Hi, the crews who build power lines for our customers need a cargo drone that carries tools, insulators and pilot ropes up to masts that no truck reaches. They refuel from a jerrycan, so make it a petrol-electric multirotor with an 8 kW generating set on a 58 V bus. It lifts 16.5 kg, slung under its middle on a shackle with a 12 mm pin and a 14 mm jaw, and near sea level it flies 30 minutes with that. At 500 m and 30 °C I still want 8 kg. Empty and without fuel it should weigh 36 kg. Hover at about 2,400 rpm to keep the noise down. We expect to build 60 a year.

They take off from a 3.2 m square pad. They land on grass or rough concrete, fully loaded, at up to 1 m/s, and nothing may bend. For the van it folds without tools to 1.5 m across; it's never more than 0.75 m high. It works in rain. One dead motor mustn't bring it down, and if the engine quits there must be 3 minutes of flight left to land. The pilot must be able to cut drives and ignition from the transmitter, and so must anyone working at the craft. A bent leg or a burnt motor gets changed in the field with hand tools.

We have an assembly hall and a small machine shop, and the usual suppliers for aircraft-type work: castings, forgings, machining, sheet, extrusions, welding, plastics, rubber, springs, circuit boards and coatings, plus catalogue engines and electrics. Nobody lays up carbon for us, though finished carbon parts can be bought.

---

**What it has to lift**

My weight sum comes to 42.9 kg empty. With 3.2 kg of petrol and 16.5 kg of cargo it is 62.6 kg, or 614 N: 77 N a rotor for eight rotors. Each gives 128 N at full speed, 1.7 times the weight in all. That 128 N sizes arms and hub; the 1 m/s landing sizes the legs.

**Design decisions**

1. **A dead motor calls for eight rotors.** Four cannot balance after a failure. With six, the rotor opposite the dead one must stand still, which leaves nothing to steer with. With eight, the dead rotor's own hand can give 128, 128 and 106 N and the other hand 128, 128, 53 and 53 N. That balances roll, pitch and yaw and lifts 724 N.

2. **Two rotor planes keep the craft small.** Motors stand 1,000 mm from the centre and propellers are 860 mm across, so the span is 2,860 mm. Neighbouring motors are 765 mm apart and their discs overlap by 95 mm, so motors alternately stand on the arms and hang under them, with 154 mm between the blade planes.
   - One plane with 20 mm between tips needs motors at 1,150 mm. The span then grows to 3,160 mm, almost the whole pad, and the longer arms put 20% more moment on their clamps.
   - Discs of 745 mm on these arms have three quarters of the area and need about 15% more induced power. Only 5% is spare.

3. **Direct drive.** Fully laden, a rotor asks 2.9 N m at 2,500 rpm: 0.76 kW, or 6.1 kW for eight. At full thrust it asks 4.9 N m at 3,200 rpm. The bought 80 mm stator gives 3.5 N m continuously and 6.5 N m at peak.
   - The bearing at the foot sits between a shoulder and a circlip and takes thrust both ways. The other floats on a wave washer, so no length error loads the balls.
   - The 12 mm shaft has a head, so thrust cannot pull the bell off.
   - The blades are bought in carbon, and fold.

4. **The engine carries the hover, the batteries the rest.** With losses, pumps and fans I estimate 7.6 kW of the set's 8 kW. At the peak eight motors draw 336 A: 138 A from the generator and 99 A from each of two 6.5 Ah packs. With the engine dead, 2 × 337 Wh at 7.5 kW last 5 minutes on paper.

5. **The hub plates carry the arms in their own planes.** The inner tube is 28 × 1.5 mm in 7075. Outside its clamp it sees 128 N × 740 mm = 95 N m, or about 120 MPa of 503. The outer tube has a 1 mm wall and sees about 100 MPa. Milled root blocks join each arm to two plates 36 mm apart, which turn its moment into push and pull.

6. **The arms fold downward, so thrust shuts the joint.** The hinge lies 17 mm under the tube's axis. Full thrust puts 60 N m on the joint, which presses the upper faces together and pulls the hinge with about 1.7 kN. That is 30 MPa in its 6 mm screw. An arm that folds upward would hang this load on its latch. Here the latch holds the arm's weight on the ground. Its hook is a 5° wedge that takes up play, and a sprung pin under the tail keeps it shut.

7. **One pod serves standing and hanging motors.** The pod is clamped on the tube and turned over for the other plane. Its aluminium cools the speed controller through a pad. A gasket, O-rings and rubber plugs are there to keep rain out.

8. **The legs are the springs.** Four 22 × 1.5 mm tubes in 7075 lean out 19°. Each yields at 2,170 N after 10 mm, so together they take 43 J; a level landing brings 31 J. Each socket sits 43 mm from the nearest root block, so a yielding leg puts 93 N m on the metal between. A 6.35 mm doubler in 7075 carries that at about 320 MPa over the 43 mm neck beside the block. The same strip of the 2.28 mm bottom plate would see nearly eight times as much.

9. **The bay hangs between the legs.** The engine stands over the cargo eye; tank, packs and radiator lie aft. Two solid 16 mm crossbars tie the legs, and a 20 × 30 mm keel lies on them. The tray on the keel is 3 mm 7075. On rough concrete the skids cannot spread, and a tray in 6061 would bend at its tail from about 0.85 m/s. 7075 is as stiff but yields at 503 MPa instead of 276, so its tail stands 0.85 × 503 / 276 = 1.5 m/s. The eye is 9.5 mm thick with a 22 mm hole, which suits the shackle. The price is a centre of gravity some 30 to 50 mm aft, depending on the load, so the rear rotors work harder.

10. **Wires, hoses and the stop.** Each arm has two 4 mm² leads and a signal cable inside its tube, with slack waves before the fold and a plug at the pod. The generator's leads lie in an S, so the engine can rock on its mounts. Two separate closed loops run through the stop button and the radio's relays. Either device opens both, and the main switch cuts drives and ignition. The rotors reach 1,430 mm from the centre, far beyond the button, so whoever works at the craft with rotors turning carries a hand-held radio stop, which opens both loops by the same relays. Its key is guarded, since a stray press would drop the craft in flight. The relays open at its key and not at its silence, because the craft flies out of its range; so it is tried before each start.

**Making sixty a year**

- Plates, walls and trays: laser-cut aluminium, which needs no tooling. Bent pieces are 5052.
- Tubes, bars and keel: stock sections, sawn and drilled.
- Root blocks, sleeves, pods, sockets and collars: milled, with inside corners rounded for the cutter.
- Motor bases, bells and shafts: turned, with both bearing seats of a base in one chucking.
- Pod covers and motor guards, 480 of each: moulded in PA6-GF30, with walls of 2 to 3 mm and draft.
- Hub cover, 60: vacuum formed in ASA, its sides leaning in to leave the tool.
- Bought: engine set, radiator, batteries, main switch, stators, magnets, bearings, blades, tank and avionics; packed with each craft, the hand-held stop and a strap for the road.

**Assembly and service**

1. Join the fold sleeves, then bond on tubes and root blocks; a screw sets each while the bond cures.
2. Build motors into pods, then controller, gasket and cover.
3. Build the hub on its bottom plate: switch, power board, arms, doublers, walls, top plate.
4. Bond and pin the cradle, add keel and tray, and push the legs up through it dry.
5. Fit tank, radiator and front plate, then set the hub on the leg sockets.
6. Slide the engine in from the side. Fit braces, pods with their propellers, avionics and cover, and the packs from behind.

A leg is held by three bolts; its skid comes off first, which takes one more bolt at the other leg, and a rear leg also sheds a brace's collar. A pod comes off with five screws and a plug.

**Check against the brief**

- Payload 16.5 kg: met on thrust, 8 × 128 = 1,024 N against 614 N; hover power to be tested.
- 30 minutes: estimated at 37, to be tested.
- 8 kg at 500 m and 30 °C: estimated at 9.9 kg as drawn, to be tested; the changes below may add 1.9 kg at most. Full cargo is not possible there.
- 8 kW at 58 V: met by the set's rating; whether the radiator keeps it cool for a whole flight is to be tested.
- Jerrycan: met, the 36 mm filler lies open from above, behind the hub.
- Empty mass 36 kg: missed, 42.9 kg. The aluminium structure and the cooled 8 kW set are the reasons. Can the buyer accept this and what the changes below add, and with it 2,500 rpm or slightly more under full load?
- 2,400 rpm: met up to 58 kg; missed by 4% fully laden.
- Pad 3.2 m: met, 2.86 m.
- Folded 1.5 m: met, 2 × (535 + 17 + 87) = 1,278 mm. Latches work by hand. Folded arms hang free, so on the road a 4 m hook-and-loop strap goes round all eight tubes, just above the pods and under the blades, and holds them on their buffers. It is drawn only snug, since each buffer takes about 13 times its pull.
- Height 0.75 m: met, 0.66 m.
- Landing at 1 m/s: met on grass and smooth floors by calculation, about 1.2 m/s with the rotors still carrying the weight and nearly 1.1 without, but only level. One leg or skid first, with the centre of gravity aft, has yet to be worked out and may call for stronger legs. Missed on rough concrete, where the skids cannot spread: the tray's tail stands that, but legs, crossbars and keel have still to be worked out for 1 m/s with the skids held, and what they then need may add mass.
- Dead motor: thrust suffices, about 700 N against 614 N with a rear motor dead and the centre of gravity 30 mm aft, but fully laden some motors then run at about 4.3 N m, above their continuous 3.5, so it must land soon; how long they stand that, and control, to be tested.
- 3 minutes without engine: 5 on paper, to be tested.
- Rain: to be tested.
- Stop from transmitter and craft: provided from the transmitter, and at the craft by the hand-held stop, whose link to the craft's radio has to be tested; so have the transmitter's stop and the button. The button is for work on the ground, never with rotors turning.
- Field repair: met for a burnt motor, changed as a whole pod. Not shown for a leg: bent at its cradle, it may jam in a bore only 0.2 mm wider. Getting one out by hand has to be tried, and if it sticks the cradle block must be made to open.
- Shackle: met, its 12 mm pin passes the 22 mm hole and its 14 mm jaw the 9.5 mm eye.

A second path for power is missed: all eight drives share one main switch and one power board, and a fault there can stop them all. Each drive must get a second, isolated feed, which both stop loops also cut. The throttle signals, both loops and the supplies of autopilot and radio cross the same board, so they too need a way past it. The added mass eats into the 5% of spare power. The model below has none of this yet, nor what a landing with the skids held, or on one leg first, may ask of legs, crossbars and keel. Both hold up its release, and so does the test of the hand-held stop.

design.py (build123d, millimetres) builds the pieces and their assembly, and ends with product, the parts list, where each made piece names the folder of its shop programs. Part 1 of 4:

FILE: design.py
"""Heavy-lift hybrid octocopter: eight folding arms, rotors in two planes, a generator set between the legs."""
import math
from functools import cache

from build123d import *


# ---------------------------------------------------------------- layout
ARMS = 8
FIRST_ARM = -67.5  # azimuth of arm 1; the nose is at -90
ARM_Z = 575  # tube axes above the floor
MOTOR_R = 1000
FOLD_R = 535
PROP_AZIMUTHS = (27, 60, 113, 0, 134, 152, -74, -22)
PLATE, HULL = 3.04, 2.28
THIN = 1.52
BOND = 0.1  # a bonded socket is so much wider than its tube
PITCH = {3: 0.5, 4: 0.7, 5: 0.8, 6: 1.0, 8: 1.25, 16: 1.0, 32: 1.5, 42: 3}
CLEAR = {3: 3.4, 4: 4.5, 5: 5.5, 6: 6.6, 8: 8.4}
LEAD_IN = 0.5
PEG_HOLE = 4.2  # in a tube's wall, for the tip of its locating screw
BOND_PIN = (3, 8)  # a spring pin sets each bonded tee and cradle block along and round its tube

# ---------------------------------------------------------------- hub
TUBE_D, TUBE_WALL, OUTER_WALL = 28, 1.5, 1
ROOT_R = 126  # where the inner tubes and their blocks begin
HUB_HALF = 18  # from the tube axes to each plate
HUB_FLAT, HUB_NOTCH = 175, 42  # the plates' edge between two arms, and half its length
LOBE_R, LOBE_HALF = 266, 24
DECK_X, DECK_Y, DECK_CORNER, DECK_STEP = 152, 200, 16, 100  # the bottom plate reaches out over the legs
HATCH_D, WELL_D, GROMMET_D, GROMMET_Y = 176, 60, 12, 100  # openings in the top and bottom plate
ROOT_W, ROOT_WAIST, ROOT_SCREW, ROOT_THREAD = 42, 32, (7, 16), 9.2  # the screws: from each end, and from the middle
ROOT_ROWS = (ROOT_R + ROOT_SCREW[0], HUB_FLAT - ROOT_SCREW[0])
ROOT_WINDOW = (20, 26)  # saves weight
SADDLE_R = 255
CLAMP_W, CLAMP_T, CLAMP_BOLT, SPLIT = 48, 10, 19, 0.5
SADDLE_FLANGE, SADDLE_DEPTH = 9, 27
WALL_R, WALL_HALF, WALL_TAB, WALL_TAB_AT = 168, 46, 12, 22
STANDOFF_R = 117
BUTTON_D, BUTTON_THREAD, BUTTON_LEN, BUTTON_LEADS = 16, 10, 28, 3  # stop button in the left wall, with a lead for each channel
VENT_X, VENT_THREAD, VENT_HEAD, VENT_NUT = 143, (32, 10), (40, 12), (36, 5)  # under the hub, out of the rain: the barometer follows the outside air in 0.2 s
COVER_WALL, COVER_RIM, COVER_CORNER = 2, 122, 5
COVER_FOAM, COVER_GAP, COVER_SPACER = 3, 2, 6  # spacers stop the cover when its gasket is squeezed by a third
COVER_ROWS = ((0, 112), (17, 111), (37, 92), (40, 45))  # height, half the size over flats; the foot leans in for draft
AVIONICS_HALF, DAMPER_R, DAMPER_H = 74, 96, 8
PATCH_SIZE, PATCH_Y = (32, 32, 12), 84  # two satellite antennas give the heading, which no compass could so near the bus
BOARD_T = 1.6
POWER_BOARD_R, POWER_BOARD_T, POWER_POST_R, POWER_POST_H = 80, 2, 74, 6
ARM_SOCKET, ARM_SIGNAL = (65, 3.6), (71, 14)  # on the power board, along and across each arm
SWITCH_SIZE, SWITCH_SCREWS = (90, 80, 24), (38, 32)  # the main switch hangs under the well and shuts it
BUS_X, BUS_PILLAR, BUS_SCREW, SWITCH_WAY = 18, 16, 8, ((0, -19), 10)  # its two pillars, and the hole for its leads in the power board
TERMINAL_FLANGE, TERMINAL_PROUD, TERMINAL_HOLE = (24, 3), 0.5, 16.2  # soldered through the board, so that the bus screws clamp only metal
BUS_SPRING = (18, 2)  # DIN 6796 conical washer, drawn flat
AVIONICS_SOCKETS = {"throttles": (52, 4), "stop A": (-52, 0), "stop B": (-52, -8), "switch A": (0, -52), "switch B": (0, -43), "radio A": (0, 52), "radio B": (37, 37),
                    "first supply": (-37, -37), "second supply": (37, -37)}
STANDBY_SOCKET, STANDBY_H = (-38, 36), 10  # a Micro-Fit socket for the supply from ahead of the main switch
SOCKET_H = 4.2  # of a JST GH socket
BUS_WIRE, GENERATOR_WIRE, ARM_WIRE, PHASE_WIRE, SIGNAL_WIRE = 8.5, 7.2, 4.8, 4.8, 2.5  # over the insulation
SEAL_T, SEAL_GRIP, SEAL_SLIT = 3, 7 / 8, 0.4  # rubber plugs, with holes so much smaller than the wires, keep the weather out
LOOM_DROP, HOSE_DROP, HOSE_CLAMP_Y, FUEL_HOSE, COOLANT_HOSE = 12, 8, 184, 6, 16  # wires and fuel hose hang in clamps under the bottom plate
BUS_PITCH, BUS_CLAMPS = 12, ((-62, -26, 0), (26, 58, -90), (-26, 58, -90))  # x, y and heading of the pairs from the generator and the two packs
TUBE_WIRES = ((3.2, -4), (-3.2, -4), (8, 1))  # plus, minus and signal, across and up: at the root, the fold and the pod
FOLD_WIRES = ((2.6, -4), (-2.6, -4), (5.3, 1))
WAVES, WAVE_LEN, WAVE_YS, WAVE_ZS = 8, 38, (2.6, -2.6, 6.8), (-8, 7)  # 29 mm of slack for the fold
POD_WIRES = ((-4.6, 5), (0.6, 5), (5.6, 5))

# ---------------------------------------------------------------- fold
FOLD_LEN, FOLD_D, FOLD_LIP, FOLD_WAY = 38, 35, 8, 21
FOLD_DECK, FOLD_FLAT, FOLD_SCREW, FOLD_GROMMET = 18.5, 18.5, 22, 18  # the loom is drawn through the grommets with its plugs on
HINGE_Z, HINGE_D, BUSH_D = -17, 6, 8  # the arm folds downward
HINGE_LEN, HINGE_THREAD, HINGE_HEAD = 25, (5, 9.5), (10, 4.5, 3)  # ISO 7379 shoulder screw 6 x 25
KNUCKLE, KNUCKLE_ROOM, KNUCKLE_MID, KNUCKLE_OUT = 6, 7, 5, 12.4
LUG_TIP, BUFFER_AT, BUFFER_LEN = 30.5, 21, 14  # from the hinge: the two lugs meet on a rubber buffer when the arm hangs, and are drawn long to spare the hinge
EAR_HALF, EAR_R, LEVER_SLOT, CATCH_SLOT, LATCH_PIN_D = 8, 4.5, 6.2, 9, 4
LEVER_AT, CATCH_AT = (-9, 25), (20, 25.5)  # x and z of the two pins
LEVER_T, LEVER_BORE, LEVER_TAIL, LEVER_TRAVEL = 6, 4.1, -36, 14
HOOK_WEDGE, HOOK_LIFT, TOE_LIFT = 5, 2, 0.55  # the hook is a self-locking wedge, with room to sink 1.9 mm further and take up 0.17 of play
HOOK_BACK = 13  # above the lever's pin: the hook yields at 3,700 N, which is 340 N on the pod, or 23 times the arm's weight
SAFETY_AT, SAFETY_LUG, SAFETY_THREAD, SAFETY_PIN, SAFETY_TRAVEL = (-34, 22), (4, 3.5), 5, 3, 4  # a sprung pin under the lever's tail locks it; its lug's half width and inner face
SPRING_X, SPRING_D, SPRING_WIRE, SPRING_SEAT, SPRING_FITTED, SPRING_FREE = -27, 8.4, 0.8, 17, 10, 12.5
FOLD_ANGLE = 90

# ---------------------------------------------------------------- collars, ties and diagonals
COLLAR_T, COLLAR_WALL, COLLAR_LUG, COLLAR_BOLT, COLLAR_TOP, COLLAR_EYE = 12, 3.5, 5, 7.5, 12, 15  # the last three from the tube's skin
TIE_R, STRUT_R, STRUT_FOOT_Z = 462, 490, 258
TIE_D, STRUT_D, BRACE_WALL = 12, 18, 1
TONGUE, TAB_T, EYE_END, EYE_NECK, EYE_SHOULDER, EYE_PLUG = 5, 6, 6, 11, 24, 18
TIE_ARMS = (0, 2, 3, 4, 6, 7)  # each is tied to the next; the two arms of a side are not
STRUT_ARMS = (2, 5)

# ---------------------------------------------------------------- pod: origin on the motor's axis, +x outward, +z toward the motor
POD_BACK, POD_SEAM, POD_NECK, POD_TUBE_END = -92, -47, 25, -52
POD_PLAN = ((-22, 44, 14), (24, 44, 16), (50, 24, 12))  # x, y and corner radius of one side
POD_TOP, POD_CHAMFER, POD_WALL = 24, 5, 2.5
POD_BEVEL = (11, 14)  # along each side of the neck: across and down
POD_GASKET, POD_GAP, POD_STOP = 1.5, 1.2, 5.8  # pads on the cover stop it when its gasket is squeezed by a fifth
POD_SEAT, POD_PLATFORM, POD_FLOOR = 16, 17.3, 20  # levels inside
POD_CLAMP_XS, POD_CLAMP_Y, POD_PEG_X = (-84, -58), 19, -76
POD_SCREWS, POD_BOSS = ((-16, 38), (18, 38)), 5.5
POD_THREADS = (10, 8, 5)  # depths for the clamp's screws, the cover's, and those of board and guard
CAP_SIDE, CAP_DEPTH, CAP_CROWN, CAP_RIB, CAP_SEAT = 9, 19, 11, 4, 7
SHELL_WALL, SHELL_SIDE, SHELL_DEPTH, SHELL_SHOULDER, SHELL_SEAT = 2, 13, 21, 9, 2.5
ESC_SIZE, ESC_X, ESC_HOLES = (78, 56), 1, (34, 22)
ESC_INLET, ESC_SIGNAL = (-34, 4.5), (-33.5, -12.5)  # on the board
PAD_SIZE = (20, 50, 1.5)
SCREW_RING, SCREW_RING_SEAT = (5, 1), (7.2, 0.8)  # an O-ring round each motor screw
PHASE_X, PHASE_PITCH, PHASE_SLOT = 32.5, 7, (23, 9)
POD_WAY = (19, 10)  # for the socket that the arm's loom plugs into
ARM_PLUG, ARM_PLUG_NOSE = (16, 8, 16), (15, 7, 6)
GUARD_R, GUARD_H, GUARD_SPAN, GUARD_WALL, GUARD_RING, GUARD_SCREW = 49, 31, 50, 2, (28, 38), (-12, 31)
FAIRING = (-72, -47, 13, 13, 30)  # from x, to x, half width, height at each end

# ---------------------------------------------------------------- motor: z from the pod's top face
SPIGOT_D, SPIGOT_H, SPIGOT_ROOM, FOOT_D, MOTOR_PCD = 34, 1.5, 1.8, 54, 46
STATOR_D, STATOR_BORE, STATOR_Z, STATOR_H, SLOTS = 80, 40, 9, 20, 36
MOTOR_D, YOKE_BORE, AIR_GAP, POLES, RING_Z = 88, 85, 0.5, 42, (4, 36)
SHAFT_D, SHAFT_FOOT, SHAFT_HEAD, SHAFT_THREAD = 12, 5, (16, 2), 10.5
BEARING_D, BEARING_W, BEARING_ZS, SHOULDER_D = 28, 8, (4.5, 23), 25
BEARING_SEAT, JOURNAL, BELL_SEAT = BEARING_D + 0.02, SHAFT_D + 0.006, SHAFT_D + 0.025  # a sliding seat and two press fits
CIRCLIP_T, CIRCLIP_GROOVE = 1.2, (29.4, 1.3)  # DIN 472, 28 mm: it locates the lower bearing against the shoulder
WAVE_WASHER = (27.5, 23, 1.5)  # as fitted: the upper bearing floats on it, so no length in the stack can load the balls
STATOR_SEAT, RING_SEAT = STATOR_BORE - 0.04, YOKE_BORE - 0.04  # bonded
BASE_TOP = BEARING_ZS[1] + BEARING_W
SPACER_D, SPACER_BORE, SPACER_LEN, SHAFT_WASHER = 16, 12.2, BEARING_ZS[1] - BEARING_ZS[0] - BEARING_W, 1.2
BELL_UNDER, BELL_RIM, BELL_CROWN, BELL_TOP, BELL_BOSS = 33, 37.5, 39, 42, 34
VENTS, VENT_D, VENT_R = 8, 15, 30

# ---------------------------------------------------------------- propeller
PROP_D, PIVOT_R, HUB_W, HUB_FLOOR, HUB_BLOCK, HUB_BORE, HUB_SCREWS = 860, 24, 28, 8, 11, 10, (6.5, 9.5)
ROOT_T, ROOT_EYE, PIVOT_BUSH, PIVOT_SCREW, PIVOT_HOLE = 4.4, 12, 8, 5, 5.2
PIVOT_WASHER, PIVOT_SPRING_ROOM, NUT_POCKET = (22, 0.8), 0.6, (14, 5)  # a plastic washer on each face of a blade, a spring washer on those, and the lock nut in the hub's underside
BUSH_LEN = ROOT_T + 2 * PIVOT_WASHER[1] + PIVOT_SPRING_ROOM
HUB_H = HUB_FLOOR + BUSH_LEN
BLADE_LEN = PROP_D / 2 - PIVOT_R
BLADE_ROWS = (  # from the pivot: x, leading edge, trailing edge, thickness, pitch angle, rise
    (5, 10, -10, 3.8, 0, 0), (22, 12, -12, 4.0, 0, 0), (45, 15, -27, 4.2, 14, 0), (70, 19, -43, 4.2, 20, 1),
    (130, 20, -38, 4.0, 18, 2), (200, 17, -32, 3.4, 14, 2), (270, 12, -29, 2.8, 11, 0), (340, 5, -28, 2.2, 9, -4),
    (385, -2, -28, 1.8, 8, -9), (BLADE_LEN, -10, -29, 1.5, 8, -13))
CAMBER = 0.05  # of the chord: a rotor lifts 71 N at 2,400 rpm and 2.7 N m, and 128 N at its limit of 3,200 rpm and 4.9 N m
BLADE_FOLD, BLADE_STOW = 90, 80

# ---------------------------------------------------------------- undercarriage and power bay
LEG_D, SKID_D, BAR_D, LEG_WALL, SKID_WALL = 22, 20, 16, 1.5, 1
BAR_THREAD = 8  # a crossbar is solid and tapped for its keel bolt from above, so that its underside is whole where it bends most
BAR_PIN, BAR_PIN_AT = 4, 24  # a spring pin through each cradle block, so far inboard of the leg, takes the crossbar's pull
SPLAY, LEG_Y, TRACK, SKID_LEN = 19, 170, 620, 720
SLEEVE_D, SLEEVE_LEN, PLUG_HEAD, PLUG_LEN = 27, 150, 3, 12
SKID_Z = SLEEVE_D / 2
SOCKET_D, SOCKET_FLAT, SOCKET_HEAD, SOCKET_NECK, SOCKET_LEN, SOCKET_FLOOR, SOCKET_BOLT = 30, 14, (38, 30), 18, 62, 21, 44
SOCKET_SCREWS, SOCKET_THREAD = (12, 9), 9
DOUBLER_T, DOUBLER_EDGE, DOUBLER_LAND = 6.35, 9, 3  # a forked plate carries each socket to two root blocks; its metal round the root screws and round the socket
DOUBLER_ARMS = (3, 2)  # the arms near to and far from the leg at +x, +y
DOUBLER_THROAT, DOUBLER_WAIST = (136, 158, 12), (94, 173, 12)  # x, y and radius; the waist clears the front plate's flange
DOUBLER_CORNER, DOUBLER_BLEND = 8, 30
DOUBLER_PIN, DOUBLER_PIN_AT = (3, 8), 8  # two spring pins find it on the bottom plate, so far beside the arms' axes, where the root blocks shut their holes
LEG_BORE, SLIT, SLIT_PAST = LEG_D + 0.1, 1.6, 10  # sockets and tees are slit so far past their cross bolts, which draw them tight on the leg
TEE_R, TEE_LEN, TEE_DECK, TEE_FLOOR, TEE_TOP, TEE_BOLT = 12.5, 40, 14, 15, 48, 34
CRADLE_Z, CRADLE_T, CRADLE_FACE, CRADLE_TOP, CRADLE_SOCKET, CRADLE_END, CRADLE_SCREW = 338, 28, 13, 17, 32, 7, 48
LEG_SOCKET, BAR_SOCKET = 22.225, 16.272  # drills of 7/8 and 41/64 inch
RAIL_AT, RAIL_LEN, CRADLE_NOSE = (23, 2), 410, 34
KEEL_W, KEEL_H, KEEL_WALL, KEEL_YS = 20, 30, 2, (-186, 360)
KEEL_SPACER = 10  # inside the keel, so that its bolts clamp solid metal
TRAY_Z = CRADLE_Z + BAR_D / 2 + KEEL_H
TRAY_TOP = TRAY_Z + PLATE
TRAY_X, TRAY_YS = 148, (-194, 386)
EYE_T, EYE_BOLTS, EYE_THREAD = 9.53, 16, 13.5  # cargo eye
BAND_SCREW, BAND_SPACER, BAND_THREAD = (-6, -15), 10, 10  # the front plate's band is screwed to both front sockets: x and z from a socket's top
FRONT_Y = -LEG_Y - SOCKET_HEAD[1] / 2 - BAND_SPACER - THIN
FRONT_STEM, FRONT_BAND, FRONT_FLANGE, FRONT_HOLE = 52, 30, 21, (45, 6)
FRONT_SCREWS, FRONT_SCREW_Y = (35, 28), -184  # x in the lower and in the upper flange
CRANK_Z, ENGINE_FEET, ISOLATOR_H = 466, ((46, -60), (46, 70)), 15
SILENCER_AT, SILENCER_SIZE = (98, 9, -52), (52, 124)  # over its heat shield; z from the crank
GENERATOR_NOSE = -148  # y of the stator's free end: 56 mm of iron give 8 kW at 7,000 rpm
TERMINAL_AT, TERMINAL_PITCH = (-20, -66, 54), 8  # where the generator's three phases leave the engine
TANK_SIZE, TANK_Y, TANK_WALL, TANK_STRAP_X = (166, 190, 160), 265, 2, 45
TANK_NECK_Y, TANK_NECK, TANK_PORT_Y, TANK_PORT = 48, (42, 16), -30, (40, 11)  # from the tank's middle, then diameter and height
BATTERY_SIZE, BATTERY_AT = (66, 108, 135), (121, 250)  # 337 Wh in 0.96 l; each slides out aft, 26 mm under the arms' clamps
BATTERY_SOCKET_Z, BATTERY_STRAP_X = 74, 17  # above a pack's foot, and from its middle
HOLDER_W, HOLDER_WALLS, HOLDER_HALF, HOLDER_SCREW = 66.4, (24, 142), 53, 43  # a channel for each pack; its high wall shields the tank, with air between
HOLDER_WINDOW, PACK_PAD, PACK_PAD_X = (40, 66), (10, 100, 5), 26  # rubber strips carry the pack above the screws' heads
PLUG_NOSE, PLUG_KEY = (24, 11, 11), 3  # shrouded, and keyed by two cut corners
BATTERY_PLUG, ANGLED_PLUG = (30, 16, 30), (30, 34, 14)
GENERATOR_PLUG_AT, PHASE_PLUG_AT = (0, 17), (-6, -19)  # on the generator controller's top
TANK_STRAP_W, BATTERY_STRAP_W, STRAP_T = 25, 16, 1.2
UNIT_SCREW = 20  # the bay's units stand on two screws, so far before and behind their middle
CONTROLLER_AT, CONTROLLER_SIZE, COOLANT_AT, FUEL_PUMP_AT = (-110, -109), (56, 76, 140), (110, -109), (-58, 130)
COLD_PLATE_X, COLD_PLATE_ZS, COLD_PLATE_HOSE, NIPPLE_LEN = 14, (14, 27), 10, 8  # a branch of the coolant runs through the generator controller
PUMP_INLET = (-15, -32, -17)  # an elbow through the tray: x of its bend and of its mouth, and z
RADIATOR_SIZE, RADIATOR_Y, RADIATOR_DROP, FAN_SIZE = (290, 220, 40), 296, 32, (140, 38)  # it hangs under the tray, behind the cargo and away from the exhaust
RADIATOR_PORTS, RADIATOR_PORT_Z = (-112, 30), -58  # in and out
ANTENNAS, ANTENNA_SIZE = ((70, 140), (20, 378)), (10, 80)  # the radio's: one hangs under the tray, one stands on its tail

DECK_Z = ARM_Z - HUB_HALF - HULL  # underside of the bottom plate
ROOF_Z = ARM_Z + HUB_HALF + HULL  # top of the top plate
SOCKET_Z = DECK_Z - DOUBLER_T  # underside of the doublers, where the leg sockets seat
UP, DOWN = (Align.CENTER, Align.CENTER, Align.MIN), (Align.CENTER, Align.CENTER, Align.MAX)
X, Y, Z = Vector(1, 0, 0), Vector(0, 1, 0), Vector(0, 0, 1)
SIDES = (1, -1)


def sin(degrees):
    return math.sin(math.radians(degrees))


def cos(degrees):
    return math.cos(math.radians(degrees))


def tan(degrees):
    return math.tan(math.radians(degrees))


def turned(x, y, degrees):
    return (x * cos(degrees) - y * sin(degrees), x * sin(degrees) + y * cos(degrees))


def corners(x, y):
    return [(a * x, b * y) for a in SIDES for b in SIDES]


def azimuth(k):
    return FIRST_ARM + k * 360 / ARMS


def leg_x(z):
    return TRACK / 2 - (z - SKID_Z) * tan(SPLAY)


def along_leg(z):
    """From the skid's axis up the leg to height z."""
    return (z - SKID_Z) / cos(SPLAY)


# ================================================================ features
def outline(points):
    """A polygon; a third number rounds that corner."""
    with BuildSketch() as sketch:
        Polygon(*[p[:2] for p in points], align=None)
        for x, y, radius in (p for p in points if len(p) > 2 and p[2]):
            fillet(sketch.vertices().sort_by_distance((x, y, 0))[0], radius)
    return sketch.sketch


def both_sides(half):
    """A half outline at +y, and its mirror image."""
    return [*half, *[(p[0], -p[1], *p[2:]) for p in reversed(half)]]


def left_and_right(half):
    return [*half, *[(-p[0], *p[1:]) for p in reversed(half)]]


def prism(sketch, plane, start, end, mode=Mode.ADD):
    extrude(plane.offset(start) * sketch, amount=end - start, dir=plane.z_dir, mode=mode)


def spun(profile, mode=Mode.ADD):
    """Revolves (radius, z) points about Z."""
    revolve(Plane.XZ * outline(profile), Axis.Z, mode=mode)


def rod(at, way, d, length, mode=Mode.ADD):
    with Locations(Plane(at, z_dir=way).location):
        Cylinder(d / 2, length, align=UP, mode=mode)


def brick(xs, ys, zs, mode=Mode.ADD):
    with Locations((sum(xs) / 2, sum(ys) / 2, sum(zs) / 2)):
        Box(abs(xs[1] - xs[0]), abs(ys[1] - ys[0]), abs(zs[1] - zs[0]), mode=mode)


def hole(at, way, d, depth, lead_in=0):
    rod(at, way, d, depth, Mode.SUBTRACT)
    if lead_in:
        with Locations(Plane(at, z_dir=way).location):
            Cone(d / 2 + lead_in, d / 2, lead_in, align=UP, mode=Mode.SUBTRACT)


def blind_thread(at, way, d, depth):
    """The thread at its major diameter, and the tap drill three pitches deeper."""
    hole(at, way, d, depth)
    hole(at, way, d - PITCH[d], depth + 3 * PITCH[d])


def tube(d, wall, length, holes=()):
    """Along Z from 0. holes: (z, the side it is drilled from, diameter, through both walls)."""
    with BuildPart() as piece:
        with BuildSketch():
            Circle(d / 2)
            Circle(d / 2 - wall, mode=Mode.SUBTRACT)
        extrude(amount=length)
        for z, side, size, through in holes:
            hole(side * d + Z * z, -side, size, 2 * d if through else d)
    return piece.part


def ring(outside, bore, height):
    return tube(outside, (outside - bore) / 2, height)


# ================================================================ hub
def on_arms(points):
    return [turned(x, y, azimuth(k)) for k in range(ARMS) for x, y in points]


def between_arms(points):
    return [turned(x, y, k * 360 / ARMS) for k in range(ARMS) for x, y in points]


def square(radius, start=0):
    return [turned(radius, 0, start + 90 * k) for k in range(4)]


def octagon(flat, radius=0):
    return outline([(*p, radius) for p in on_arms([(flat / cos(180 / ARMS), 0)])])


def drill_plate(points, d):
    with Locations(*points):
        Circle(d / 2, mode=Mode.SUBTRACT)


def root_screws():
    return [(r, s * ROOT_SCREW[1]) for r in ROOT_ROWS for s in SIDES]


def hub_holes():
    """What both hub plates have: root screws, standoff screws and the slots for the walls' tabs."""
    drill_plate(on_arms(root_screws()), CLEAR[5])
    drill_plate(between_arms([(STANDOFF_R, 0)]), CLEAR[3])
    with PolarLocations(WALL_R, ARMS), Locations((0, WALL_TAB_AT), (0, -WALL_TAB_AT)):
        SlotOverall(WALL_TAB + 2, HULL + 0.2, rotation=90, mode=Mode.SUBTRACT)


def make_top_plate():
    notch = turned(HUB_FLAT, -HUB_NOTCH, 180 / ARMS)
    lobe = [(notch[0], -notch[1], 6), (LOBE_R, -LOBE_HALF - 1, 4), (LOBE_R, LOBE_HALF + 1, 4), (*notch, 6)]
    with BuildPart() as piece:
        with BuildSketch():
            add(outline([(*turned(x, y, azimuth(k)), r) for k in range(ARMS) for x, y, r in lobe]))
            Circle(HATCH_D / 2, mode=Mode.SUBTRACT)
            hub_holes()
            drill_plate(on_arms([(SADDLE_R, s * CLAMP_BOLT) for s in SIDES]), CLEAR[4])
            drill_plate(square(DAMPER_R, 45), 3)
        extrude(amount=HULL)
    return piece.part


def at_each_leg(points):
    return [(a * x, b * y) for a, b in corners(1, 1) for x, y in points]


def socket_screws():
    """Those of the leg at +x, +y."""
    return [(leg_x(SOCKET_Z) + x, LEG_Y + y) for x, y in corners(*SOCKET_SCREWS)]


def on_block(i, r, across):
    """A point under that leg's near (0) or far (1) root block: along the arm, and across it toward the leg."""
    return turned(r, -SIDES[i] * across, azimuth(DOUBLER_ARMS[i]))


def doubler_screws():
    """The root screws that hold that leg's doubler: three of the near block and two of the far one."""
    return [on_block(0, ROOT_ROWS[1], -ROOT_SCREW[1]), *[on_block(i, r, ROOT_SCREW[1]) for i in range(2) for r in ROOT_ROWS]]


def doubler_pins():
    return [on_block(i, ROOT_ROWS[0], DOUBLER_PIN_AT) for i in range(2)]


def bottom_threads():
    return [*square(POWER_POST_R, 45), *[(x, y) for x, y, _ in BUS_CLAMPS], (0, HOSE_CLAMP_Y)]


def make_bottom_plate():
    side = [(DECK_X, DECK_Y, DECK_CORNER), (DECK_X, DECK_STEP, 10), (HUB_FLAT, 80, 10)]
    with BuildPart() as piece:
        with BuildSketch():
            add(outline(left_and_right(both_sides(side))))
            Circle(WELL_D / 2, mode=Mode.SUBTRACT)
            hub_holes()
            drill_plate([(0, GROMMET_Y)], GROMMET_D)
            drill_plate([(VENT_X, 0)], VENT_THREAD[0] + 0.3)
            drill_plate(at_each_leg(socket_screws()) + corners(*SWITCH_SCREWS) + [(s * FRONT_SCREWS[1], FRONT_SCREW_Y) for s in SIDES], CLEAR[4])
            drill_plate(at_each_leg(doubler_pins()), CLEAR[DOUBLER_PIN[0]])
            drill_plate(bottom_threads(), 3)
        extrude(amount=HULL)
    return piece.part


def side_wall(button=False):
    """Bedded in polyurethane sealant, which also fills the slots round its tabs and its narrow joints with the root blocks."""
    with BuildPart() as piece:
        with BuildSketch():
            Rectangle(2 * WALL_HALF, 2 * HUB_HALF - 0.1)
            with Locations((WALL_TAB_AT, 0), (-WALL_TAB_AT, 0)):
                Rectangle(WALL_TAB, 2 * (HUB_HALF + HULL) - 0.4)
            if button:
                Circle(BUTTON_D / 2 + 0.1, mode=Mode.SUBTRACT)
        extrude(amount=HULL)
    return piece.part


def make_side_wall():
    return side_wall()


def make_switch_wall():
    return side_wall(button=True)


def make_root_block():
    """Bonded on the tube, which runs along X, and screwed to both plates: they take the arm's moment in their own planes. A screw from the side sets the tube while the bond cures."""
    x0, x1, half, waist = ROOT_R + 2 * ROOT_SCREW[0], HUB_FLAT - 2 * ROOT_SCREW[0], ROOT_W / 2, ROOT_WAIST / 2
    with BuildPart() as piece:
        with BuildSketch():
            add(outline(both_sides([(ROOT_R, half, 1), (x0 - 1, half, 1), (x0 + 1, waist, 5), (x1 - 1, waist, 5), (x1 + 1, half, 1), (HUB_FLAT, half, 1)])))
            with Locations(((ROOT_R + HUB_FLAT) / 2, 0)):
                RectangleRounded(*ROOT_WINDOW, 5, mode=Mode.SUBTRACT)
        extrude(amount=HUB_HALF, both=True)
        hole((HUB_FLAT, 0, 0), -X, TUBE_D + BOND, HUB_FLAT - ROOT_R, LEAD_IN)
        for x, y in root_screws():
            for s in SIDES:
                blind_thread((x, y, s * HUB_HALF), -s * Z, 5, ROOT_THREAD)
        hole((ROOT_R + ROOT_SCREW[0], -half, 0), Y, 4, half)
    return piece.part


def make_saddle_clamp():
    """The upper half of the clamp at the tip of each lobe, lying on its side: the tube runs along Z, the top plate lies at +y."""
    with BuildPart() as piece:
        with BuildSketch():
            add(outline(left_and_right([(CLAMP_W / 2, SPLIT), (CLAMP_W / 2, HUB_HALF, 1)])))
            Circle(TUBE_D / 2, mode=Mode.SUBTRACT)
        extrude(amount=CLAMP_T / 2, both=True)
        for s in SIDES:
            hole((s * CLAMP_BOLT, HUB_HALF, 0), -Y, CLEAR[4], HUB_HALF)
    return piece.part


def make_saddle_cap():
    """The pointed lower half of that clamp."""
    half = [(CLAMP_W / 2, SPLIT), (CLAMP_W / 2, SADDLE_FLANGE, 1), (TUBE_D / 2 + 2, SADDLE_FLANGE, 3.5), (3, SADDLE_DEPTH, 2)]
    with BuildPart() as piece:
        with BuildSketch():
            add(outline(left_and_right(half)))
            Circle(TUBE_D / 2, mode=Mode.SUBTRACT)
        extrude(amount=CLAMP_T / 2, both=True)
        for s in SIDES:
            hole((s * CLAMP_BOLT, 0, 0), Y, 4, SADDLE_DEPTH)
    return piece.part


def cover_body(inset=0):
    """The cover's dome, or with an inset the room under it."""
    rows = [(z - inset * (z > COVER_ROWS[1][0]) - inset * 0.4 * (z == COVER_ROWS[1][0]), flat - inset * (1 if z <= COVER_ROWS[1][0] else 0.4)) for z, flat in COVER_ROWS]
    with BuildPart() as body:
        loft([Pos(0, 0, z) * octagon(flat, COVER_CORNER - inset) for z, flat in rows], ruled=True)
    return body.part


def make_hub_cover():
    with BuildPart() as piece:
        extrude(octagon(COVER_RIM, 10), amount=COVER_WALL)
        add(cover_body())
        add(cover_body(COVER_WALL), mode=Mode.SUBTRACT)
        for x, y in between_arms([(STANDOFF_R, 0)]):
            hole((x, y, 0), Z, CLEAR[3], COVER_WALL)
    return piece.part


def make_cover_gasket():
    with BuildPart() as piece:
        with BuildSketch():
            add(octagon(COVER_RIM, 10))
            add(octagon(COVER_ROWS[0][1] - 2, 10), mode=Mode.SUBTRACT)
            drill_plate(between_arms([(STANDOFF_R, 0)]), COVER_SPACER)
        extrude(amount=COVER_FOAM)
    return piece.part


def make_avionics_tray():
    with BuildPart() as piece:
        with BuildSketch():
            RectangleRounded(2 * AVIONICS_HALF, 2 * AVIONICS_HALF, 6)
            RectangleRounded(PATCH_SIZE[0] + 8, 2 * PATCH_Y + PATCH_SIZE[1] + 4, 4)
            drill_plate(square(DAMPER_R, 45), CLEAR[3])
            with Locations((0, 50), (0, -50)):
                SlotOverall(124, 26, mode=Mode.SUBTRACT)  # cable ways
        extrude(amount=THIN)
    return piece.part


def make_power_board():
    with BuildPart() as piece:
        with BuildSketch():
            RegularPolygon(POWER_BOARD_R, ARMS, major_radius=False)  # a side toward each arm
            drill_plate(square(POWER_POST_R, 45), 3.2)
            drill_plate([(s * BUS_X, 0) for s in SIDES], TERMINAL_HOLE)
            drill_plate([SWITCH_WAY[0]], SWITCH_WAY[1])
        extrude(amount=POWER_BOARD_T)
    return piece.part


def terminal_profile():
    bore, barrel, flange, top, foot = CLEAR[BUS_SCREW] / 2, BUS_PILLAR / 2, TERMINAL_FLANGE[0] / 2, TERMINAL_FLANGE[1], -POWER_BOARD_T - TERMINAL_PROUD
    return [(bore, foot), (barrel - 0.3, foot), (barrel, foot + 0.3), (barrel, 0), (flange, 0), (flange, top), (bore, top)]


def make_bus_terminal():
    """Its flange lies on the board at z = 0, and its foot on the main switch's pillar."""
    with BuildPart() as piece:
        spun(terminal_profile())
    return piece.part


# ================================================================ arms
INNER_LEN = FOLD_R - FOLD_LIP - ROOT_R
OUTER_LEN = MOTOR_R + POD_TUBE_END - FOLD_R - FOLD_LIP
INNER_HOLES = [(ROOT_SCREW[0], -X, PEG_HOLE, False), (FOLD_R - FOLD_SCREW - ROOT_R, X, PEG_HOLE, False)]
OUTER_HOLES = [(FOLD_SCREW - FOLD_LIP, X, PEG_HOLE, False), (OUTER_LEN + POD_PEG_X - POD_TUBE_END, Y, PEG_HOLE, True)]


def make_inner_tube():
    """+Y is up when it is fitted. Both holes lie inside a socket and on the neutral axis; full thrust bends the plain tube to 119 MPa."""
    return tube(TUBE_D, TUBE_WALL, INNER_LEN, INNER_HOLES)


def make_outer_tube():
    """The hole at the pod goes through, so that one tube serves standing and hanging pods. Full thrust bends it to 100 MPa."""
    return tube(TUBE_D, OUTER_WALL, OUTER_LEN, OUTER_HOLES)


def on_lug(way, r):
    """x and z on a stop lug's face, r from the hinge."""
    x, z = turned(r, SEAL_T / 2, -FOLD_ANGLE / 2)
    return way * x, HINGE_Z + z


def fold_sleeve(way, pin_at, slot):
    """What both halves of a fold have. The joint face is x = 0; the sleeve runs toward way (1 outward, -1 inward)."""
    x, z = pin_at
    ends, tip = sorted((0, way * FOLD_LEN)), on_lug(way, LUG_TIP)
    with BuildSketch() as section:
        Circle(FOLD_D / 2)
        with Locations((0, FOLD_DECK)):
            Rectangle(2 * EAR_HALF, 2 * (z + EAR_R - FOLD_DECK))
        fillet([v for v in section.vertices() if abs(abs(v.X) - EAR_HALF) < 0.01 and v.Y < FOLD_DECK], 5)
        Rectangle(2 * KNUCKLE_MID, -tip[1], align=(Align.CENTER, Align.MAX))  # the fin that the lug is cut from
        fillet([v for v in section.vertices() if abs(abs(v.X) - KNUCKLE_MID) < 0.01 and tip[1] + 1 < v.Y < 0], 5)
        Polygon(*both_sides([turned(FOLD_D / 2, 0, 30), (FOLD_FLAT, 4)])[::-1], align=None)  # a rib for the locating screw's thread
    heel = HINGE_Z - KNUCKLE
    side = [(0, FOLD_DECK), (0, heel), (on_lug(way, 10)[0], heel, 3.5), (*tip, 1.5), (tip[0] + way * 6, -FOLD_FLAT, 3.5), (way * FOLD_LEN, -FOLD_FLAT), (way * FOLD_LEN, FOLD_DECK)]
    ear = [(x - EAR_R, FOLD_DECK), (x - EAR_R, z + EAR_R, EAR_R - 0.5), (x + EAR_R, z + EAR_R, EAR_R - 0.5), (x + EAR_R, FOLD_DECK)]
    with BuildPart() as sleeve:
        prism(section.sketch, Plane.YZ, *ends)
        prism(outline(side), Plane.XZ, -FOLD_D, FOLD_D, Mode.INTERSECT)
        prism(outline(ear), Plane.XZ, slot / 2, EAR_HALF)
        prism(outline(ear), Plane.XZ, -EAR_HALF, -slot / 2)
    return sleeve.part


def fold_bores(way):
    hole((way * FOLD_LEN, 0, 0), -way * X, TUBE_D + BOND, FOLD_LEN - FOLD_LIP, LEAD_IN)
    hole((0, 0, 0), way * X, FOLD_WAY, FOLD_LEN)
    hole((way * FOLD_SCREW, FOLD_D, 0), -Y, 4, FOLD_D)


def knuckle(way):
    """Side view of a hinge knuckle that stands out from its sleeve's face."""
    top, heel, nose, root = HINGE_Z + KNUCKLE, HINGE_Z - KNUCKLE, -way * KNUCKLE, way * KNUCKLE_ROOM
    return outline([(root, top), (nose, top, KNUCKLE - 0.5), (nose, heel, KNUCKLE - 0.5), (root, heel)])


def hinge_notches(way, half):
    """Room beside a hinge that is so wide: for the other sleeve's knuckles, or for the screw's head and nut."""
    top = HINGE_Z + KNUCKLE_ROOM
    notch = outline([(way * KNUCKLE_ROOM, -FOLD_D), (way * KNUCKLE_ROOM, top, 3.5), (-way, top), (-way, -FOLD_D)])
    prism(notch, Plane.XZ, half, FOLD_D, Mode.SUBTRACT)
    prism(notch, Plane.XZ, -FOLD_D, -half, Mode.SUBTRACT)


def make_inner_sleeve():
    (x, z), (half, face) = SAFETY_AT, SAFETY_LUG
    with BuildPart() as piece:
        add(fold_sleeve(-1, LEVER_AT, LEVER_SLOT))
        prism(outline([(x - half, FOLD_DECK), (x - half, z + half, 3), (x + half, z + half, 3), (x + half, FOLD_DECK)]), Plane.XZ, -EAR_HALF, -face)
        hole((x, face, z), Y, SAFETY_THREAD, EAR_HALF)
        hinge_notches(-1, KNUCKLE_MID)
        prism(knuckle(-1), Plane.XZ, -KNUCKLE_MID, KNUCKLE_MID)
        fold_bores(-1)
        hole((0, -FOLD_D, HINGE_Z), Y, BUSH_D, 2 * FOLD_D)
        hole((LEVER_AT[0], -FOLD_D, LEVER_AT[1]), Y, LATCH_PIN_D, 2 * FOLD_D)
        hole((SPRING_X, 0, FOLD_DECK), -Z, SPRING_D + 0.6, FOLD_DECK - SPRING_SEAT)
    return piece.part


def make_outer_sleeve():
    """Its ears stand 1.5 mm off each side of the hook, twice what the lever can yaw."""
    gap = KNUCKLE_MID + 0.1
    with BuildPart() as piece:
        add(fold_sleeve(1, CATCH_AT, CATCH_SLOT))
        hinge_notches(1, KNUCKLE_OUT)
        prism(knuckle(1), Plane.XZ, -KNUCKLE_OUT, KNUCKLE_OUT)
        brick((-KNUCKLE_ROOM, KNUCKLE_ROOM), (-gap, gap), (-FOLD_D, 0), Mode.SUBTRACT)
        fold_bores(1)
        hole((0, -FOLD_D, HINGE_Z), Y, HINGE_D, 2 * FOLD_D)
        hole((CATCH_AT[0], -FOLD_D, CATCH_AT[1]), Y, LATCH_PIN_D, 2 * FOLD_D)
    return piece.part


def make_fold_buffer():
    with BuildPart() as piece:
        Box(BUFFER_LEN, 2 * KNUCKLE_MID, SEAL_T, align=UP)
    return piece.part


CATCH = Vector(CATCH_AT) - Vector(LEVER_AT)  # the catch pin, from the lever's own
HOOK_R, HOOK_CENTRE = CATCH.length + LATCH_PIN_D / 2, CATCH - CATCH.rotate(Axis.Z, HOOK_WEDGE)


def make_latch_lever():
    """Flat in XY, origin on its pin. The spring wedges its hook behind the catch pin. With the safety catch pulled, the tail is pressed to let go, and the nose rides over the pin as the arm is raised."""
    reach, rest, tip = CATCH.X + LATCH_PIN_D / 2, CATCH.Y + LATCH_PIN_D / 2 + HOOK_LIFT, -3.5
    toe, deck = -LEVER_AT[0] - 0.5, FOLD_DECK - LEVER_AT[1]
    tail, post, seat = LEVER_TAIL - LEVER_AT[0], SPRING_X - LEVER_AT[0], SPRING_SEAT + SPRING_FITTED - LEVER_AT[1]
    heel = (deck - (tail + 2) * sin(LEVER_TRAVEL)) / cos(LEVER_TRAVEL)  # meets the sleeve at full travel
    shape = [(reach - 2, tip), (reach + 1.7, tip), (reach + 10, 4, 1), (reach + 7, HOOK_BACK, 4), (9, HOOK_BACK, 8), (-8, 6, 8), (tail + 8, 6, 8), (tail, 8.5, 1.5),
             (tail, heel + 1), (tail + 2, heel), (tail + 3.5, seat), (post - 1.4, seat, 1.2), (post - 1.4, seat - 2.5), (post + 1.4, seat - 2.5), (post + 1.4, seat, 1.2),
             (-9, seat, 2), (-3.5, -4.5, 4), (toe - 3, deck + TOE_LIFT), (toe, deck + TOE_LIFT), (toe + 7, rest, 4), (reach - 2, rest)]
    with BuildSketch() as throat:
        with Locations(HOOK_CENTRE):
            Circle(HOOK_R)
        with Locations((reach - 6, rest)):
            Rectangle(8, 10, align=(Align.MIN, Align.MAX), mode=Mode.INTERSECT)
        fillet(throat.vertices().sort_by_distance((reach, rest, 0))[0], 1.5)
    with BuildPart() as piece:
        extrude(outline(shape), amount=LEVER_T / 2, both=True)
        extrude(throat.sketch, amount=LEVER_T, both=True, mode=Mode.SUBTRACT)
        hole((0, 0, -LEVER_T), Z, LEVER_BORE, 2 * LEVER_T)
    return piece.part


def make_fold_grommet():
    return ring(FOLD_WAY - BOND, FOLD_GROMMET, FOLD_LIP)


def make_latch_spring():
    return tube(SPRING_D, SPRING_WIRE, SPRING_FITTED)


def collar_half(d, tab):
    """The tube runs along Z, the half lies at +y. One lug is tapped and one is clear, so two halves screw together head to foot."""
    r = d / 2
    with BuildPart() as piece:
        with BuildSketch() as section:
            Circle(r + COLLAR_WALL)
            RectangleRounded(2 * (r + COLLAR_TOP), 2 * (SPLIT + COLLAR_LUG), 1)
            if tab:
                with Locations((-(TONGUE + TAB_T) / 2, r + COLLAR_EYE / 2 + 2)):
                    RectangleRounded(TAB_T, COLLAR_EYE + 10, 1)
            fillet([v for v in section.vertices() if abs(math.hypot(v.X, v.Y) - r - COLLAR_WALL) < 0.01 and v.Y > 1], 2)
            Circle(r, mode=Mode.SUBTRACT)
            with Locations((0, SPLIT - d)):
                Rectangle(4 * d, 2 * d, mode=Mode.SUBTRACT)
        extrude(amount=COLLAR_T / 2, both=True)
        hole((r + COLLAR_BOLT, 0, 0), Y, CLEAR[3], 10)
        hole((-r - COLLAR_BOLT, 0, 0), Y, 3, 10)
        if tab:
            hole((0, r + COLLAR_EYE, 0), -X, 4, d)
    return piece.part


def make_arm_collar():
    return collar_half(TUBE_D, True)


def make_arm_collar_cap():
    return collar_half(TUBE_D, False)


def make_leg_collar():
    return collar_half(LEG_D, True)


def make_leg_collar_cap():
    return collar_half(LEG_D, False)


def eye_profile(d):
    plug, neck, end = d / 2 - BRACE_WALL - BOND / 2, TIE_D / 2, EYE_SHOULDER + EYE_PLUG
    flare = [(neck, EYE_NECK + 3), (d / 2, EYE_SHOULDER - 3)] if d > TIE_D else []
    return [(0, -EYE_END), (neck - 2, -EYE_END), (neck, 2 - EYE_END), *flare, (d / 2, EYE_SHOULDER), (plug, EYE_SHOULDER), (plug, end - 1), (plug - 0.6, end), (0, end)]


def brace_eye(d):
    """Origin in the bolt hole, which runs along X; the tube goes on at +Z. The bond cures with the brace screwed in its place, which sets the eyes' turn."""
    with BuildPart() as piece:
        spun(eye_profile(d))
        for s in SIDES:
            brick((s * TONGUE / 2, s * d), (-d, d), (-EYE_END, EYE_NECK), Mode.SUBTRACT)
        hole((-d, 0, 0), X, CLEAR[4], 2 * d)
    return piece.part


def make_tie_eye():
    return brace_eye(TIE_D)


def make_diagonal_eye():
    return brace_eye(STRUT_D)

TIE_SPAN = 2 * (TIE_R * sin(180 / ARMS) - (TUBE_D / 2 + COLLAR_EYE) * cos(180 / ARMS))


def make_tie():
    return tube(TIE_D, BRACE_WALL, TIE_SPAN - 2 * EYE_SHOULDER)


def diagonal_ends(side):
    """For the arm's end and the leg's end: the collar's middle, its tube's axis, and the way to the bolt. Each collar is turned until its tab lies in line."""
    arm_axis = Vector(side * cos(azimuth(STRUT_ARMS[0])), sin(azimuth(STRUT_ARMS[0])), 0)
    leg_axis = Vector(-side * sin(SPLAY), 0, cos(SPLAY))
    on_arm, on_leg = arm_axis * STRUT_R + Z * ARM_Z, Vector(side * leg_x(STRUT_FOOT_Z), LEG_Y, STRUT_FOOT_Z)
    top, foot = on_arm, on_leg
    for _ in range(12):
        down, out = foot - on_arm, top - on_leg
        down, out = (down - arm_axis * down.dot(arm_axis)).normalized(), (out - leg_axis * out.dot(leg_axis)).normalized()
        top, foot = on_arm + down * (TUBE_D / 2 + COLLAR_EYE), on_leg + out * (LEG_D / 2 + COLLAR_EYE)
    return (on_arm, arm_axis, down, top), (on_leg, leg_axis, out, foot)


def diagonal_span():
    upper, lower = diagonal_ends(1)
    return (upper[3] - lower[3]).length


def make_diagonal():
    return tube(STRUT_D, BRACE_WALL, diagonal_span() - 2 * EYE_SHOULDER)


# ================================================================ pod
def inset_corners(points, by):
    """Moves each side of a clockwise outline inward by its own amount; radii shrink with it."""
    out = []
    for i, (x, y, r) in enumerate(points):
        before, after = Vector(x, y) - Vector(*points[i - 1][:2]), Vector(*points[(i + 1) % len(points)][:2]) - Vector(x, y)
        a, b = before.normalized().cross(Z), after.normalized().cross(Z)
        p, q, det = by[i - 1], by[i], a.X * b.Y - a.Y * b.X
        out.append((x + (p * b.Y - q * a.Y) / det, y + (q * a.X - p * b.X) / det, max(r - min(p, q), 1)))
    return out


def pod_plan():
    return outline(both_sides([(POD_BACK, POD_NECK, 6), (POD_SEAM, POD_NECK, 12), *POD_PLAN]))


def shell_plan(inset, back=None):
    """The outline of the pod's wide part; back: the inset of the side toward the tube."""
    points = both_sides([(POD_SEAM + 0.5, POD_NECK + 1, 6), *POD_PLAN])
    return outline(inset_corners(points, [inset] * (len(points) - 1) + [inset if back is None else back]))


def pod_screws():
    return [(x, s * y) for x, y in POD_SCREWS for s in SIDES]


def esc_screws():
    return [(ESC_X + x, y) for x, y in corners(*ESC_HOLES)]


def pod_room():
    """The opening between the pod's walls and screw bosses."""
    (x0, y), (x1, _) = POD_SCREWS
    edge, boss, wall = POD_PLAN[0][1] - POD_WALL, y - POD_BOSS, POD_SEAM + POD_WALL
    half = [(wall, POD_NECK - 1, 4), (wall + 10, boss, 6), (x0 + POD_BOSS, boss, 4), (x0 + POD_BOSS, edge, 4), (x1 - POD_BOSS, edge, 4), (x1 - POD_BOSS, boss, 4),
            (POD_PLAN[2][0] - POD_WALL - 11, boss, 6), (POD_PLAN[2][0] - POD_WALL, POD_PLAN[2][1] - 1, 9)]
    return outline(both_sides(half))


def make_pod_body():
    wide, narrow, seat, pad = POD_SCREWS[0][1] - POD_BOSS, ESC_HOLES[1] - 5, ESC_HOLES[0] - 5, PAD_SIZE[0] / 2 + 0.5
    with BuildPart() as piece:
        extrude(pod_plan(), amount=POD_TOP)
        chamfer(piece.edges().group_by(Axis.Z)[-1], POD_CHAMFER)
        for s in SIDES:
            bevel = [(s * (POD_NECK - POD_BEVEL[0]), POD_TOP), (s * POD_NECK, POD_TOP - POD_BEVEL[1]), (s * 2 * POD_NECK, POD_TOP - POD_BEVEL[1]), (s * 2 * POD_NECK, POD_TOP)]
            prism(outline(bevel), Plane.YZ, POD_BACK, POD_TUBE_END, Mode.SUBTRACT)
        extrude(pod_room(), amount=POD_SEAT, mode=Mode.SUBTRACT)
        for s, end in ((-1, POD_SEAM + POD_WALL + 3), (1, POD_PLAN[2][0] - POD_WALL - 7)):  # room for screw heads and wire ends
            bay = [(s * pad, wide - 4, 3.5), (ESC_X + s * seat, wide - 4, 3.5), (ESC_X + s * seat, narrow, 3.5), (end, narrow, 3.5)]
            prism(outline(both_sides(bay)), Plane.XY, POD_SEAT, POD_FLOOR, Mode.SUBTRACT)
        prism(outline([(*p, 3.5) for p in both_sides([(-pad - 8, wide - 4), (pad + 8, wide - 4)])]), Plane.XY, POD_SEAT, POD_PLATFORM, Mode.SUBTRACT)
        hole((POD_BACK, 0, 0), X, TUBE_D, POD_TUBE_END - POD_BACK)
        brick((POD_TUBE_END, POD_SEAM + POD_WALL), (-POD_WAY[0] / 2, POD_WAY[0] / 2), (0, POD_WAY[1]), Mode.SUBTRACT)
        hole((0, 0, POD_TOP), -Z, SPIGOT_D + 0.1, SPIGOT_ROOM)
        with BuildSketch(Plane.XY.offset(POD_SEAT)), Locations((PHASE_X, 0)):
            SlotOverall(*PHASE_SLOT, rotation=90)
        extrude(amount=POD_TOP, mode=Mode.SUBTRACT)
        for x, y in square(MOTOR_PCD / 2, 45):
            hole((x, y, 0), Z, CLEAR[4], POD_TOP)
            hole((x, y, POD_TOP), -Z, *SCREW_RING_SEAT)
        for x in POD_CLAMP_XS:
            for s in SIDES:
                blind_thread((x, s * POD_CLAMP_Y, 0), Z, 4, POD_THREADS[0])
        for x, y in pod_screws():
            blind_thread((x, y, 0), Z, 3, POD_THREADS[1])
        for x, y in esc_screws():
            blind_thread((x, y, POD_SEAT), Z, 3, POD_THREADS[2])
        for s in SIDES:
            blind_thread((GUARD_SCREW[0], s * GUARD_SCREW[1], POD_TOP), -Z, 3, POD_THREADS[2])
    return piece.part


def make_clamp_cap():
    section = [(POD_NECK, -2 * SPLIT), (POD_NECK, -CAP_SIDE, 3), (CAP_CROWN, -CAP_DEPTH, 3)]
    with BuildPart() as piece:
        prism(outline(left_and_right(section)), Plane.YZ, POD_BACK, POD_SEAM)
        with BuildSketch(Plane.XY.offset(-CAP_DEPTH)), Locations((POD_PEG_X, 0)):
            RectangleRounded(26, 16, 3)
        extrude(amount=-CAP_RIB)
        hole((POD_BACK, 0, 0), X, TUBE_D, POD_TUBE_END - POD_BACK)
        for x in POD_CLAMP_XS:
            for s in SIDES:
                hole((x, s * POD_CLAMP_Y, 0), -Z, CLEAR[4], CAP_DEPTH)
                hole((x, s * POD_CLAMP_Y, -CAP_SEAT), -Z, 8, CAP_DEPTH)
        hole((POD_PEG_X, 0, 0), -Z, 4, 30)
        hole((POD_PEG_X, 0, -CAP_DEPTH), -Z, 8, CAP_RIB)
    return piece.part


def make_pod_gasket():
    with BuildPart() as piece:
        with BuildSketch():
            add(shell_plan(0))
            add(shell_plan(POD_WALL + 0.5), mode=Mode.SUBTRACT)
            with Locations(*pod_screws()):
                Circle(POD_BOSS)
            drill_plate(pod_screws(), POD_STOP + 0.4)
        extrude(amount=POD_GASKET)
    return piece.part


def make_tube_seal():
    """Slit from the rim to each hole, so that it goes round the finished loom; its sealant shuts the slits."""
    with BuildPart() as piece:
        with BuildSketch():
            Circle(TUBE_D / 2 - TUBE_WALL)
            for (x, y), d in zip(TUBE_WIRES, (ARM_WIRE, ARM_WIRE, SIGNAL_WIRE)):
                with Locations(Pos(x, y) * Rot(0, 0, math.degrees(math.atan2(y, x)))):
                    Circle(d * SEAL_GRIP / 2, mode=Mode.SUBTRACT)
                    Rectangle(TUBE_D, SEAL_SLIT, align=(Align.MIN, Align.CENTER), mode=Mode.SUBTRACT)
        extrude(amount=SEAL_T)
    return piece.part


def make_phase_seal():
    with BuildPart() as piece:
        with BuildSketch():
            SlotOverall(*PHASE_SLOT, rotation=90)
            drill_plate([(0, i * PHASE_PITCH) for i in (-1, 0, 1)], PHASE_WIRE * SEAL_GRIP)
        extrude(amount=SEAL_T)
    return piece.part


def taper(sketch_at, z0, z1, mode=Mode.ADD):
    """A drafted block between two heights; sketch_at(0) is its outline at z0, sketch_at(1) at z1."""
    loft([Pos(0, 0, z0) * sketch_at(0), Pos(0, 0, z1) * sketch_at(1)], ruled=True, mode=mode)


def pad_outline(x0, x1, half, inset):
    return outline([(*p, max(3 - inset, 0.6)) for p in both_sides([(x0 + inset, half - inset), (x1 - inset, half - inset)])])


def shell_body(wall=0):
    """The pod cover's outside, or with a wall the room inside it. The rim is z = 0."""
    rows = [(0, wall, wall), (-SHELL_SIDE + 0.4 * wall, wall + 0.7, wall + 0.7), (-SHELL_DEPTH + wall, SHELL_SHOULDER + 0.4 * wall, wall + 2)]
    with BuildPart() as body:
        loft([Pos(0, 0, z) * shell_plan(inset, back) for z, inset, back in rows], ruled=True)
        taper(lambda t: pad_outline(-38, 38, 14, wall + 1.5 * t), -SHELL_DEPTH + wall, -SHELL_DEPTH - 2.5 + wall)  # spine
        if not wall:
            for x in (12, 21, 30):  # bumper ribs
                taper(lambda t: outline(both_sides([(x + 0.2 * t, 11 - t), (x + 2.2 - 0.2 * t, 11 - t)])), -SHELL_DEPTH - 2.5, -SHELL_DEPTH - 6)
    return body.part


def shell_outside():
    with BuildPart() as body:
        add(shell_body())
        with Locations(*[(x, y, -SHELL_SEAT) for x, y in pod_screws()]):
            Cone(3.7, 3.2, SHELL_DEPTH, align=DOWN, mode=Mode.SUBTRACT)
        for x, y in pod_screws():
            rod((x, y, 0), Z, POD_STOP, POD_GAP)
            hole((x, y, -SHELL_SEAT), Z, CLEAR[3], SHELL_SEAT + POD_GAP)
    return body.part


def shell_room():
    with BuildPart() as body:
        add(shell_body(SHELL_WALL))
        with Locations(*pod_screws()):
            Cone(POD_BOSS + 0.4, POD_BOSS - 0.2, SHELL_DEPTH + 4, align=DOWN, mode=Mode.SUBTRACT)
    return body.part


def make_pod_cover():
    with BuildPart() as piece:
        add(shell_outside())
        add(shell_room(), mode=Mode.SUBTRACT)
    return piece.part


def sector(inner, outer, span):
    with BuildSketch() as sketch:
        with BuildLine():
            a = ThreePointArc(turned(outer, 0, -span), (outer, 0), turned(outer, 0, span))
            b = ThreePointArc(turned(inner, 0, -span), (inner, 0), turned(inner, 0, span))
            Line(a @ 0, b @ 0)
            Line(a @ 1, b @ 1)
        make_face()
    return sketch.sketch


def fairing_body(wall=0):
    x0, x1, half, low, high = FAIRING
    with BuildPart() as body:
        taper(lambda t: pad_outline(x0, x1, half, wall + t), 0, high)
        slope = [(x0, low - 1.3 * wall), (x1 - 7, high - 1.3 * wall), (x1, high - 1.3 * wall), (x1, high + 1), (x0, high + 1)]
        prism(outline(slope), Plane.XZ, -half, half, Mode.SUBTRACT)
    return body.part


def guard_outside():
    inner, outer = GUARD_RING
    with BuildPart() as body:
        with BuildSketch():
            Circle(outer)
            add(sector(inner, GUARD_R, GUARD_SPAN))
            with Locations((FAIRING[1] + 6, 0)):
                Rectangle(14, 2 * FAIRING[2] - 8)
            Circle(inner, mode=Mode.SUBTRACT)
            with Locations((PHASE_X - 2, 0)):
                RectangleRounded(PHASE_SLOT[1] + 4, PHASE_SLOT[0], 3, mode=Mode.SUBTRACT)
            drill_plate([(GUARD_SCREW[0], s * GUARD_SCREW[1]) for s in SIDES], CLEAR[3])
        extrude(amount=GUARD_WALL)
        taper(lambda t: sector(GUARD_R - 2.8 + 0.4 * t, GUARD_R - 0.4 * t, GUARD_SPAN - 3 * t), GUARD_WALL, GUARD_H)
        add(fairing_body())
    return body.part


def make_motor_guard():
    """A band that shields the motor from outside, and the fairing behind it, on one ring."""
    with BuildPart() as piece:
        add(guard_outside())
        add(fairing_body(GUARD_WALL), mode=Mode.SUBTRACT)
    return piece.part


def make_speed_controller():
    """The bare board; its parts face the pod's cover."""
    with BuildPart() as piece:
        with BuildSketch():
            RectangleRounded(*ESC_SIZE, 4)
            drill_plate(corners(*ESC_HOLES), 3.2)
            drill_plate([(ESC_INLET[0], s * ESC_INLET[1]) for s in SIDES], 3.75)
            drill_plate([(PHASE_X - ESC_X, i * PHASE_PITCH) for i in (-1, 0, 1)], 3.75)
        extrude(amount=BOARD_T)
    return piece.part


# ================================================================ motor and propeller
def base_profile():
    seat, shoulder, nose, hub = BEARING_SEAT / 2, SHOULDER_D / 2, SPIGOT_D / 2, STATOR_SEAT / 2
    top, c, ledge, stop = STATOR_Z + STATOR_H, LEAD_IN, BEARING_ZS[1] - WAVE_WASHER[2], BEARING_ZS[0] + BEARING_W
    return [(seat + c, -SPIGOT_H), (nose - c, -SPIGOT_H), (nose, c - SPIGOT_H), (nose, 0), (FOOT_D / 2, 0), (FOOT_D / 2, STATOR_Z), (hub, STATOR_Z), (hub, top - 1), (hub - 1, top),
            (nose, top), (nose, BASE_TOP), (seat + c, BASE_TOP), (seat, BASE_TOP - c), (seat, ledge), (shoulder, ledge), (shoulder, stop), (seat, stop), (seat, c - SPIGOT_H)]


CIRCLIP_Z = BEARING_ZS[0] - CIRCLIP_T


def make_motor_base():
    with BuildPart() as piece:
        spun(base_profile())
        hole((0, 0, CIRCLIP_Z), Z, *CIRCLIP_GROOVE)
        for x, y in square(MOTOR_PCD / 2, 45):
            hole((x, y, 0), Z, 4, STATOR_Z)
    return piece.part


def bell_profile():
    bore, spigot, c = SHAFT_D / 2, RING_SEAT / 2, LEAD_IN
    return [(bore, BASE_TOP), (bore + 2.3, BASE_TOP), (bore + 2.3, BELL_UNDER), (spigot - c, BELL_UNDER), (spigot, BELL_UNDER + c), (spigot, RING_Z[1]), (MOTOR_D / 2, RING_Z[1]),
            (MOTOR_D / 2, BELL_RIM - 1), (MOTOR_D / 2 - 1, BELL_RIM), (BELL_BOSS / 2, BELL_CROWN), (BELL_BOSS / 2, BELL_TOP), (bore + c, BELL_TOP), (bore, BELL_TOP - c)]


def make_motor_bell():
    with BuildPart() as piece:
        spun(bell_profile())
        for k in range(VENTS):  # these also drain a hanging motor
            hole((*turned(VENT_R, 0, (k + 0.5) * 360 / VENTS), BELL_TOP), -Z, VENT_D, BELL_TOP)
        for x, y in corners(*HUB_SCREWS):
            hole((x, y, BELL_TOP), -Z, 3, BELL_TOP)
    return piece.part
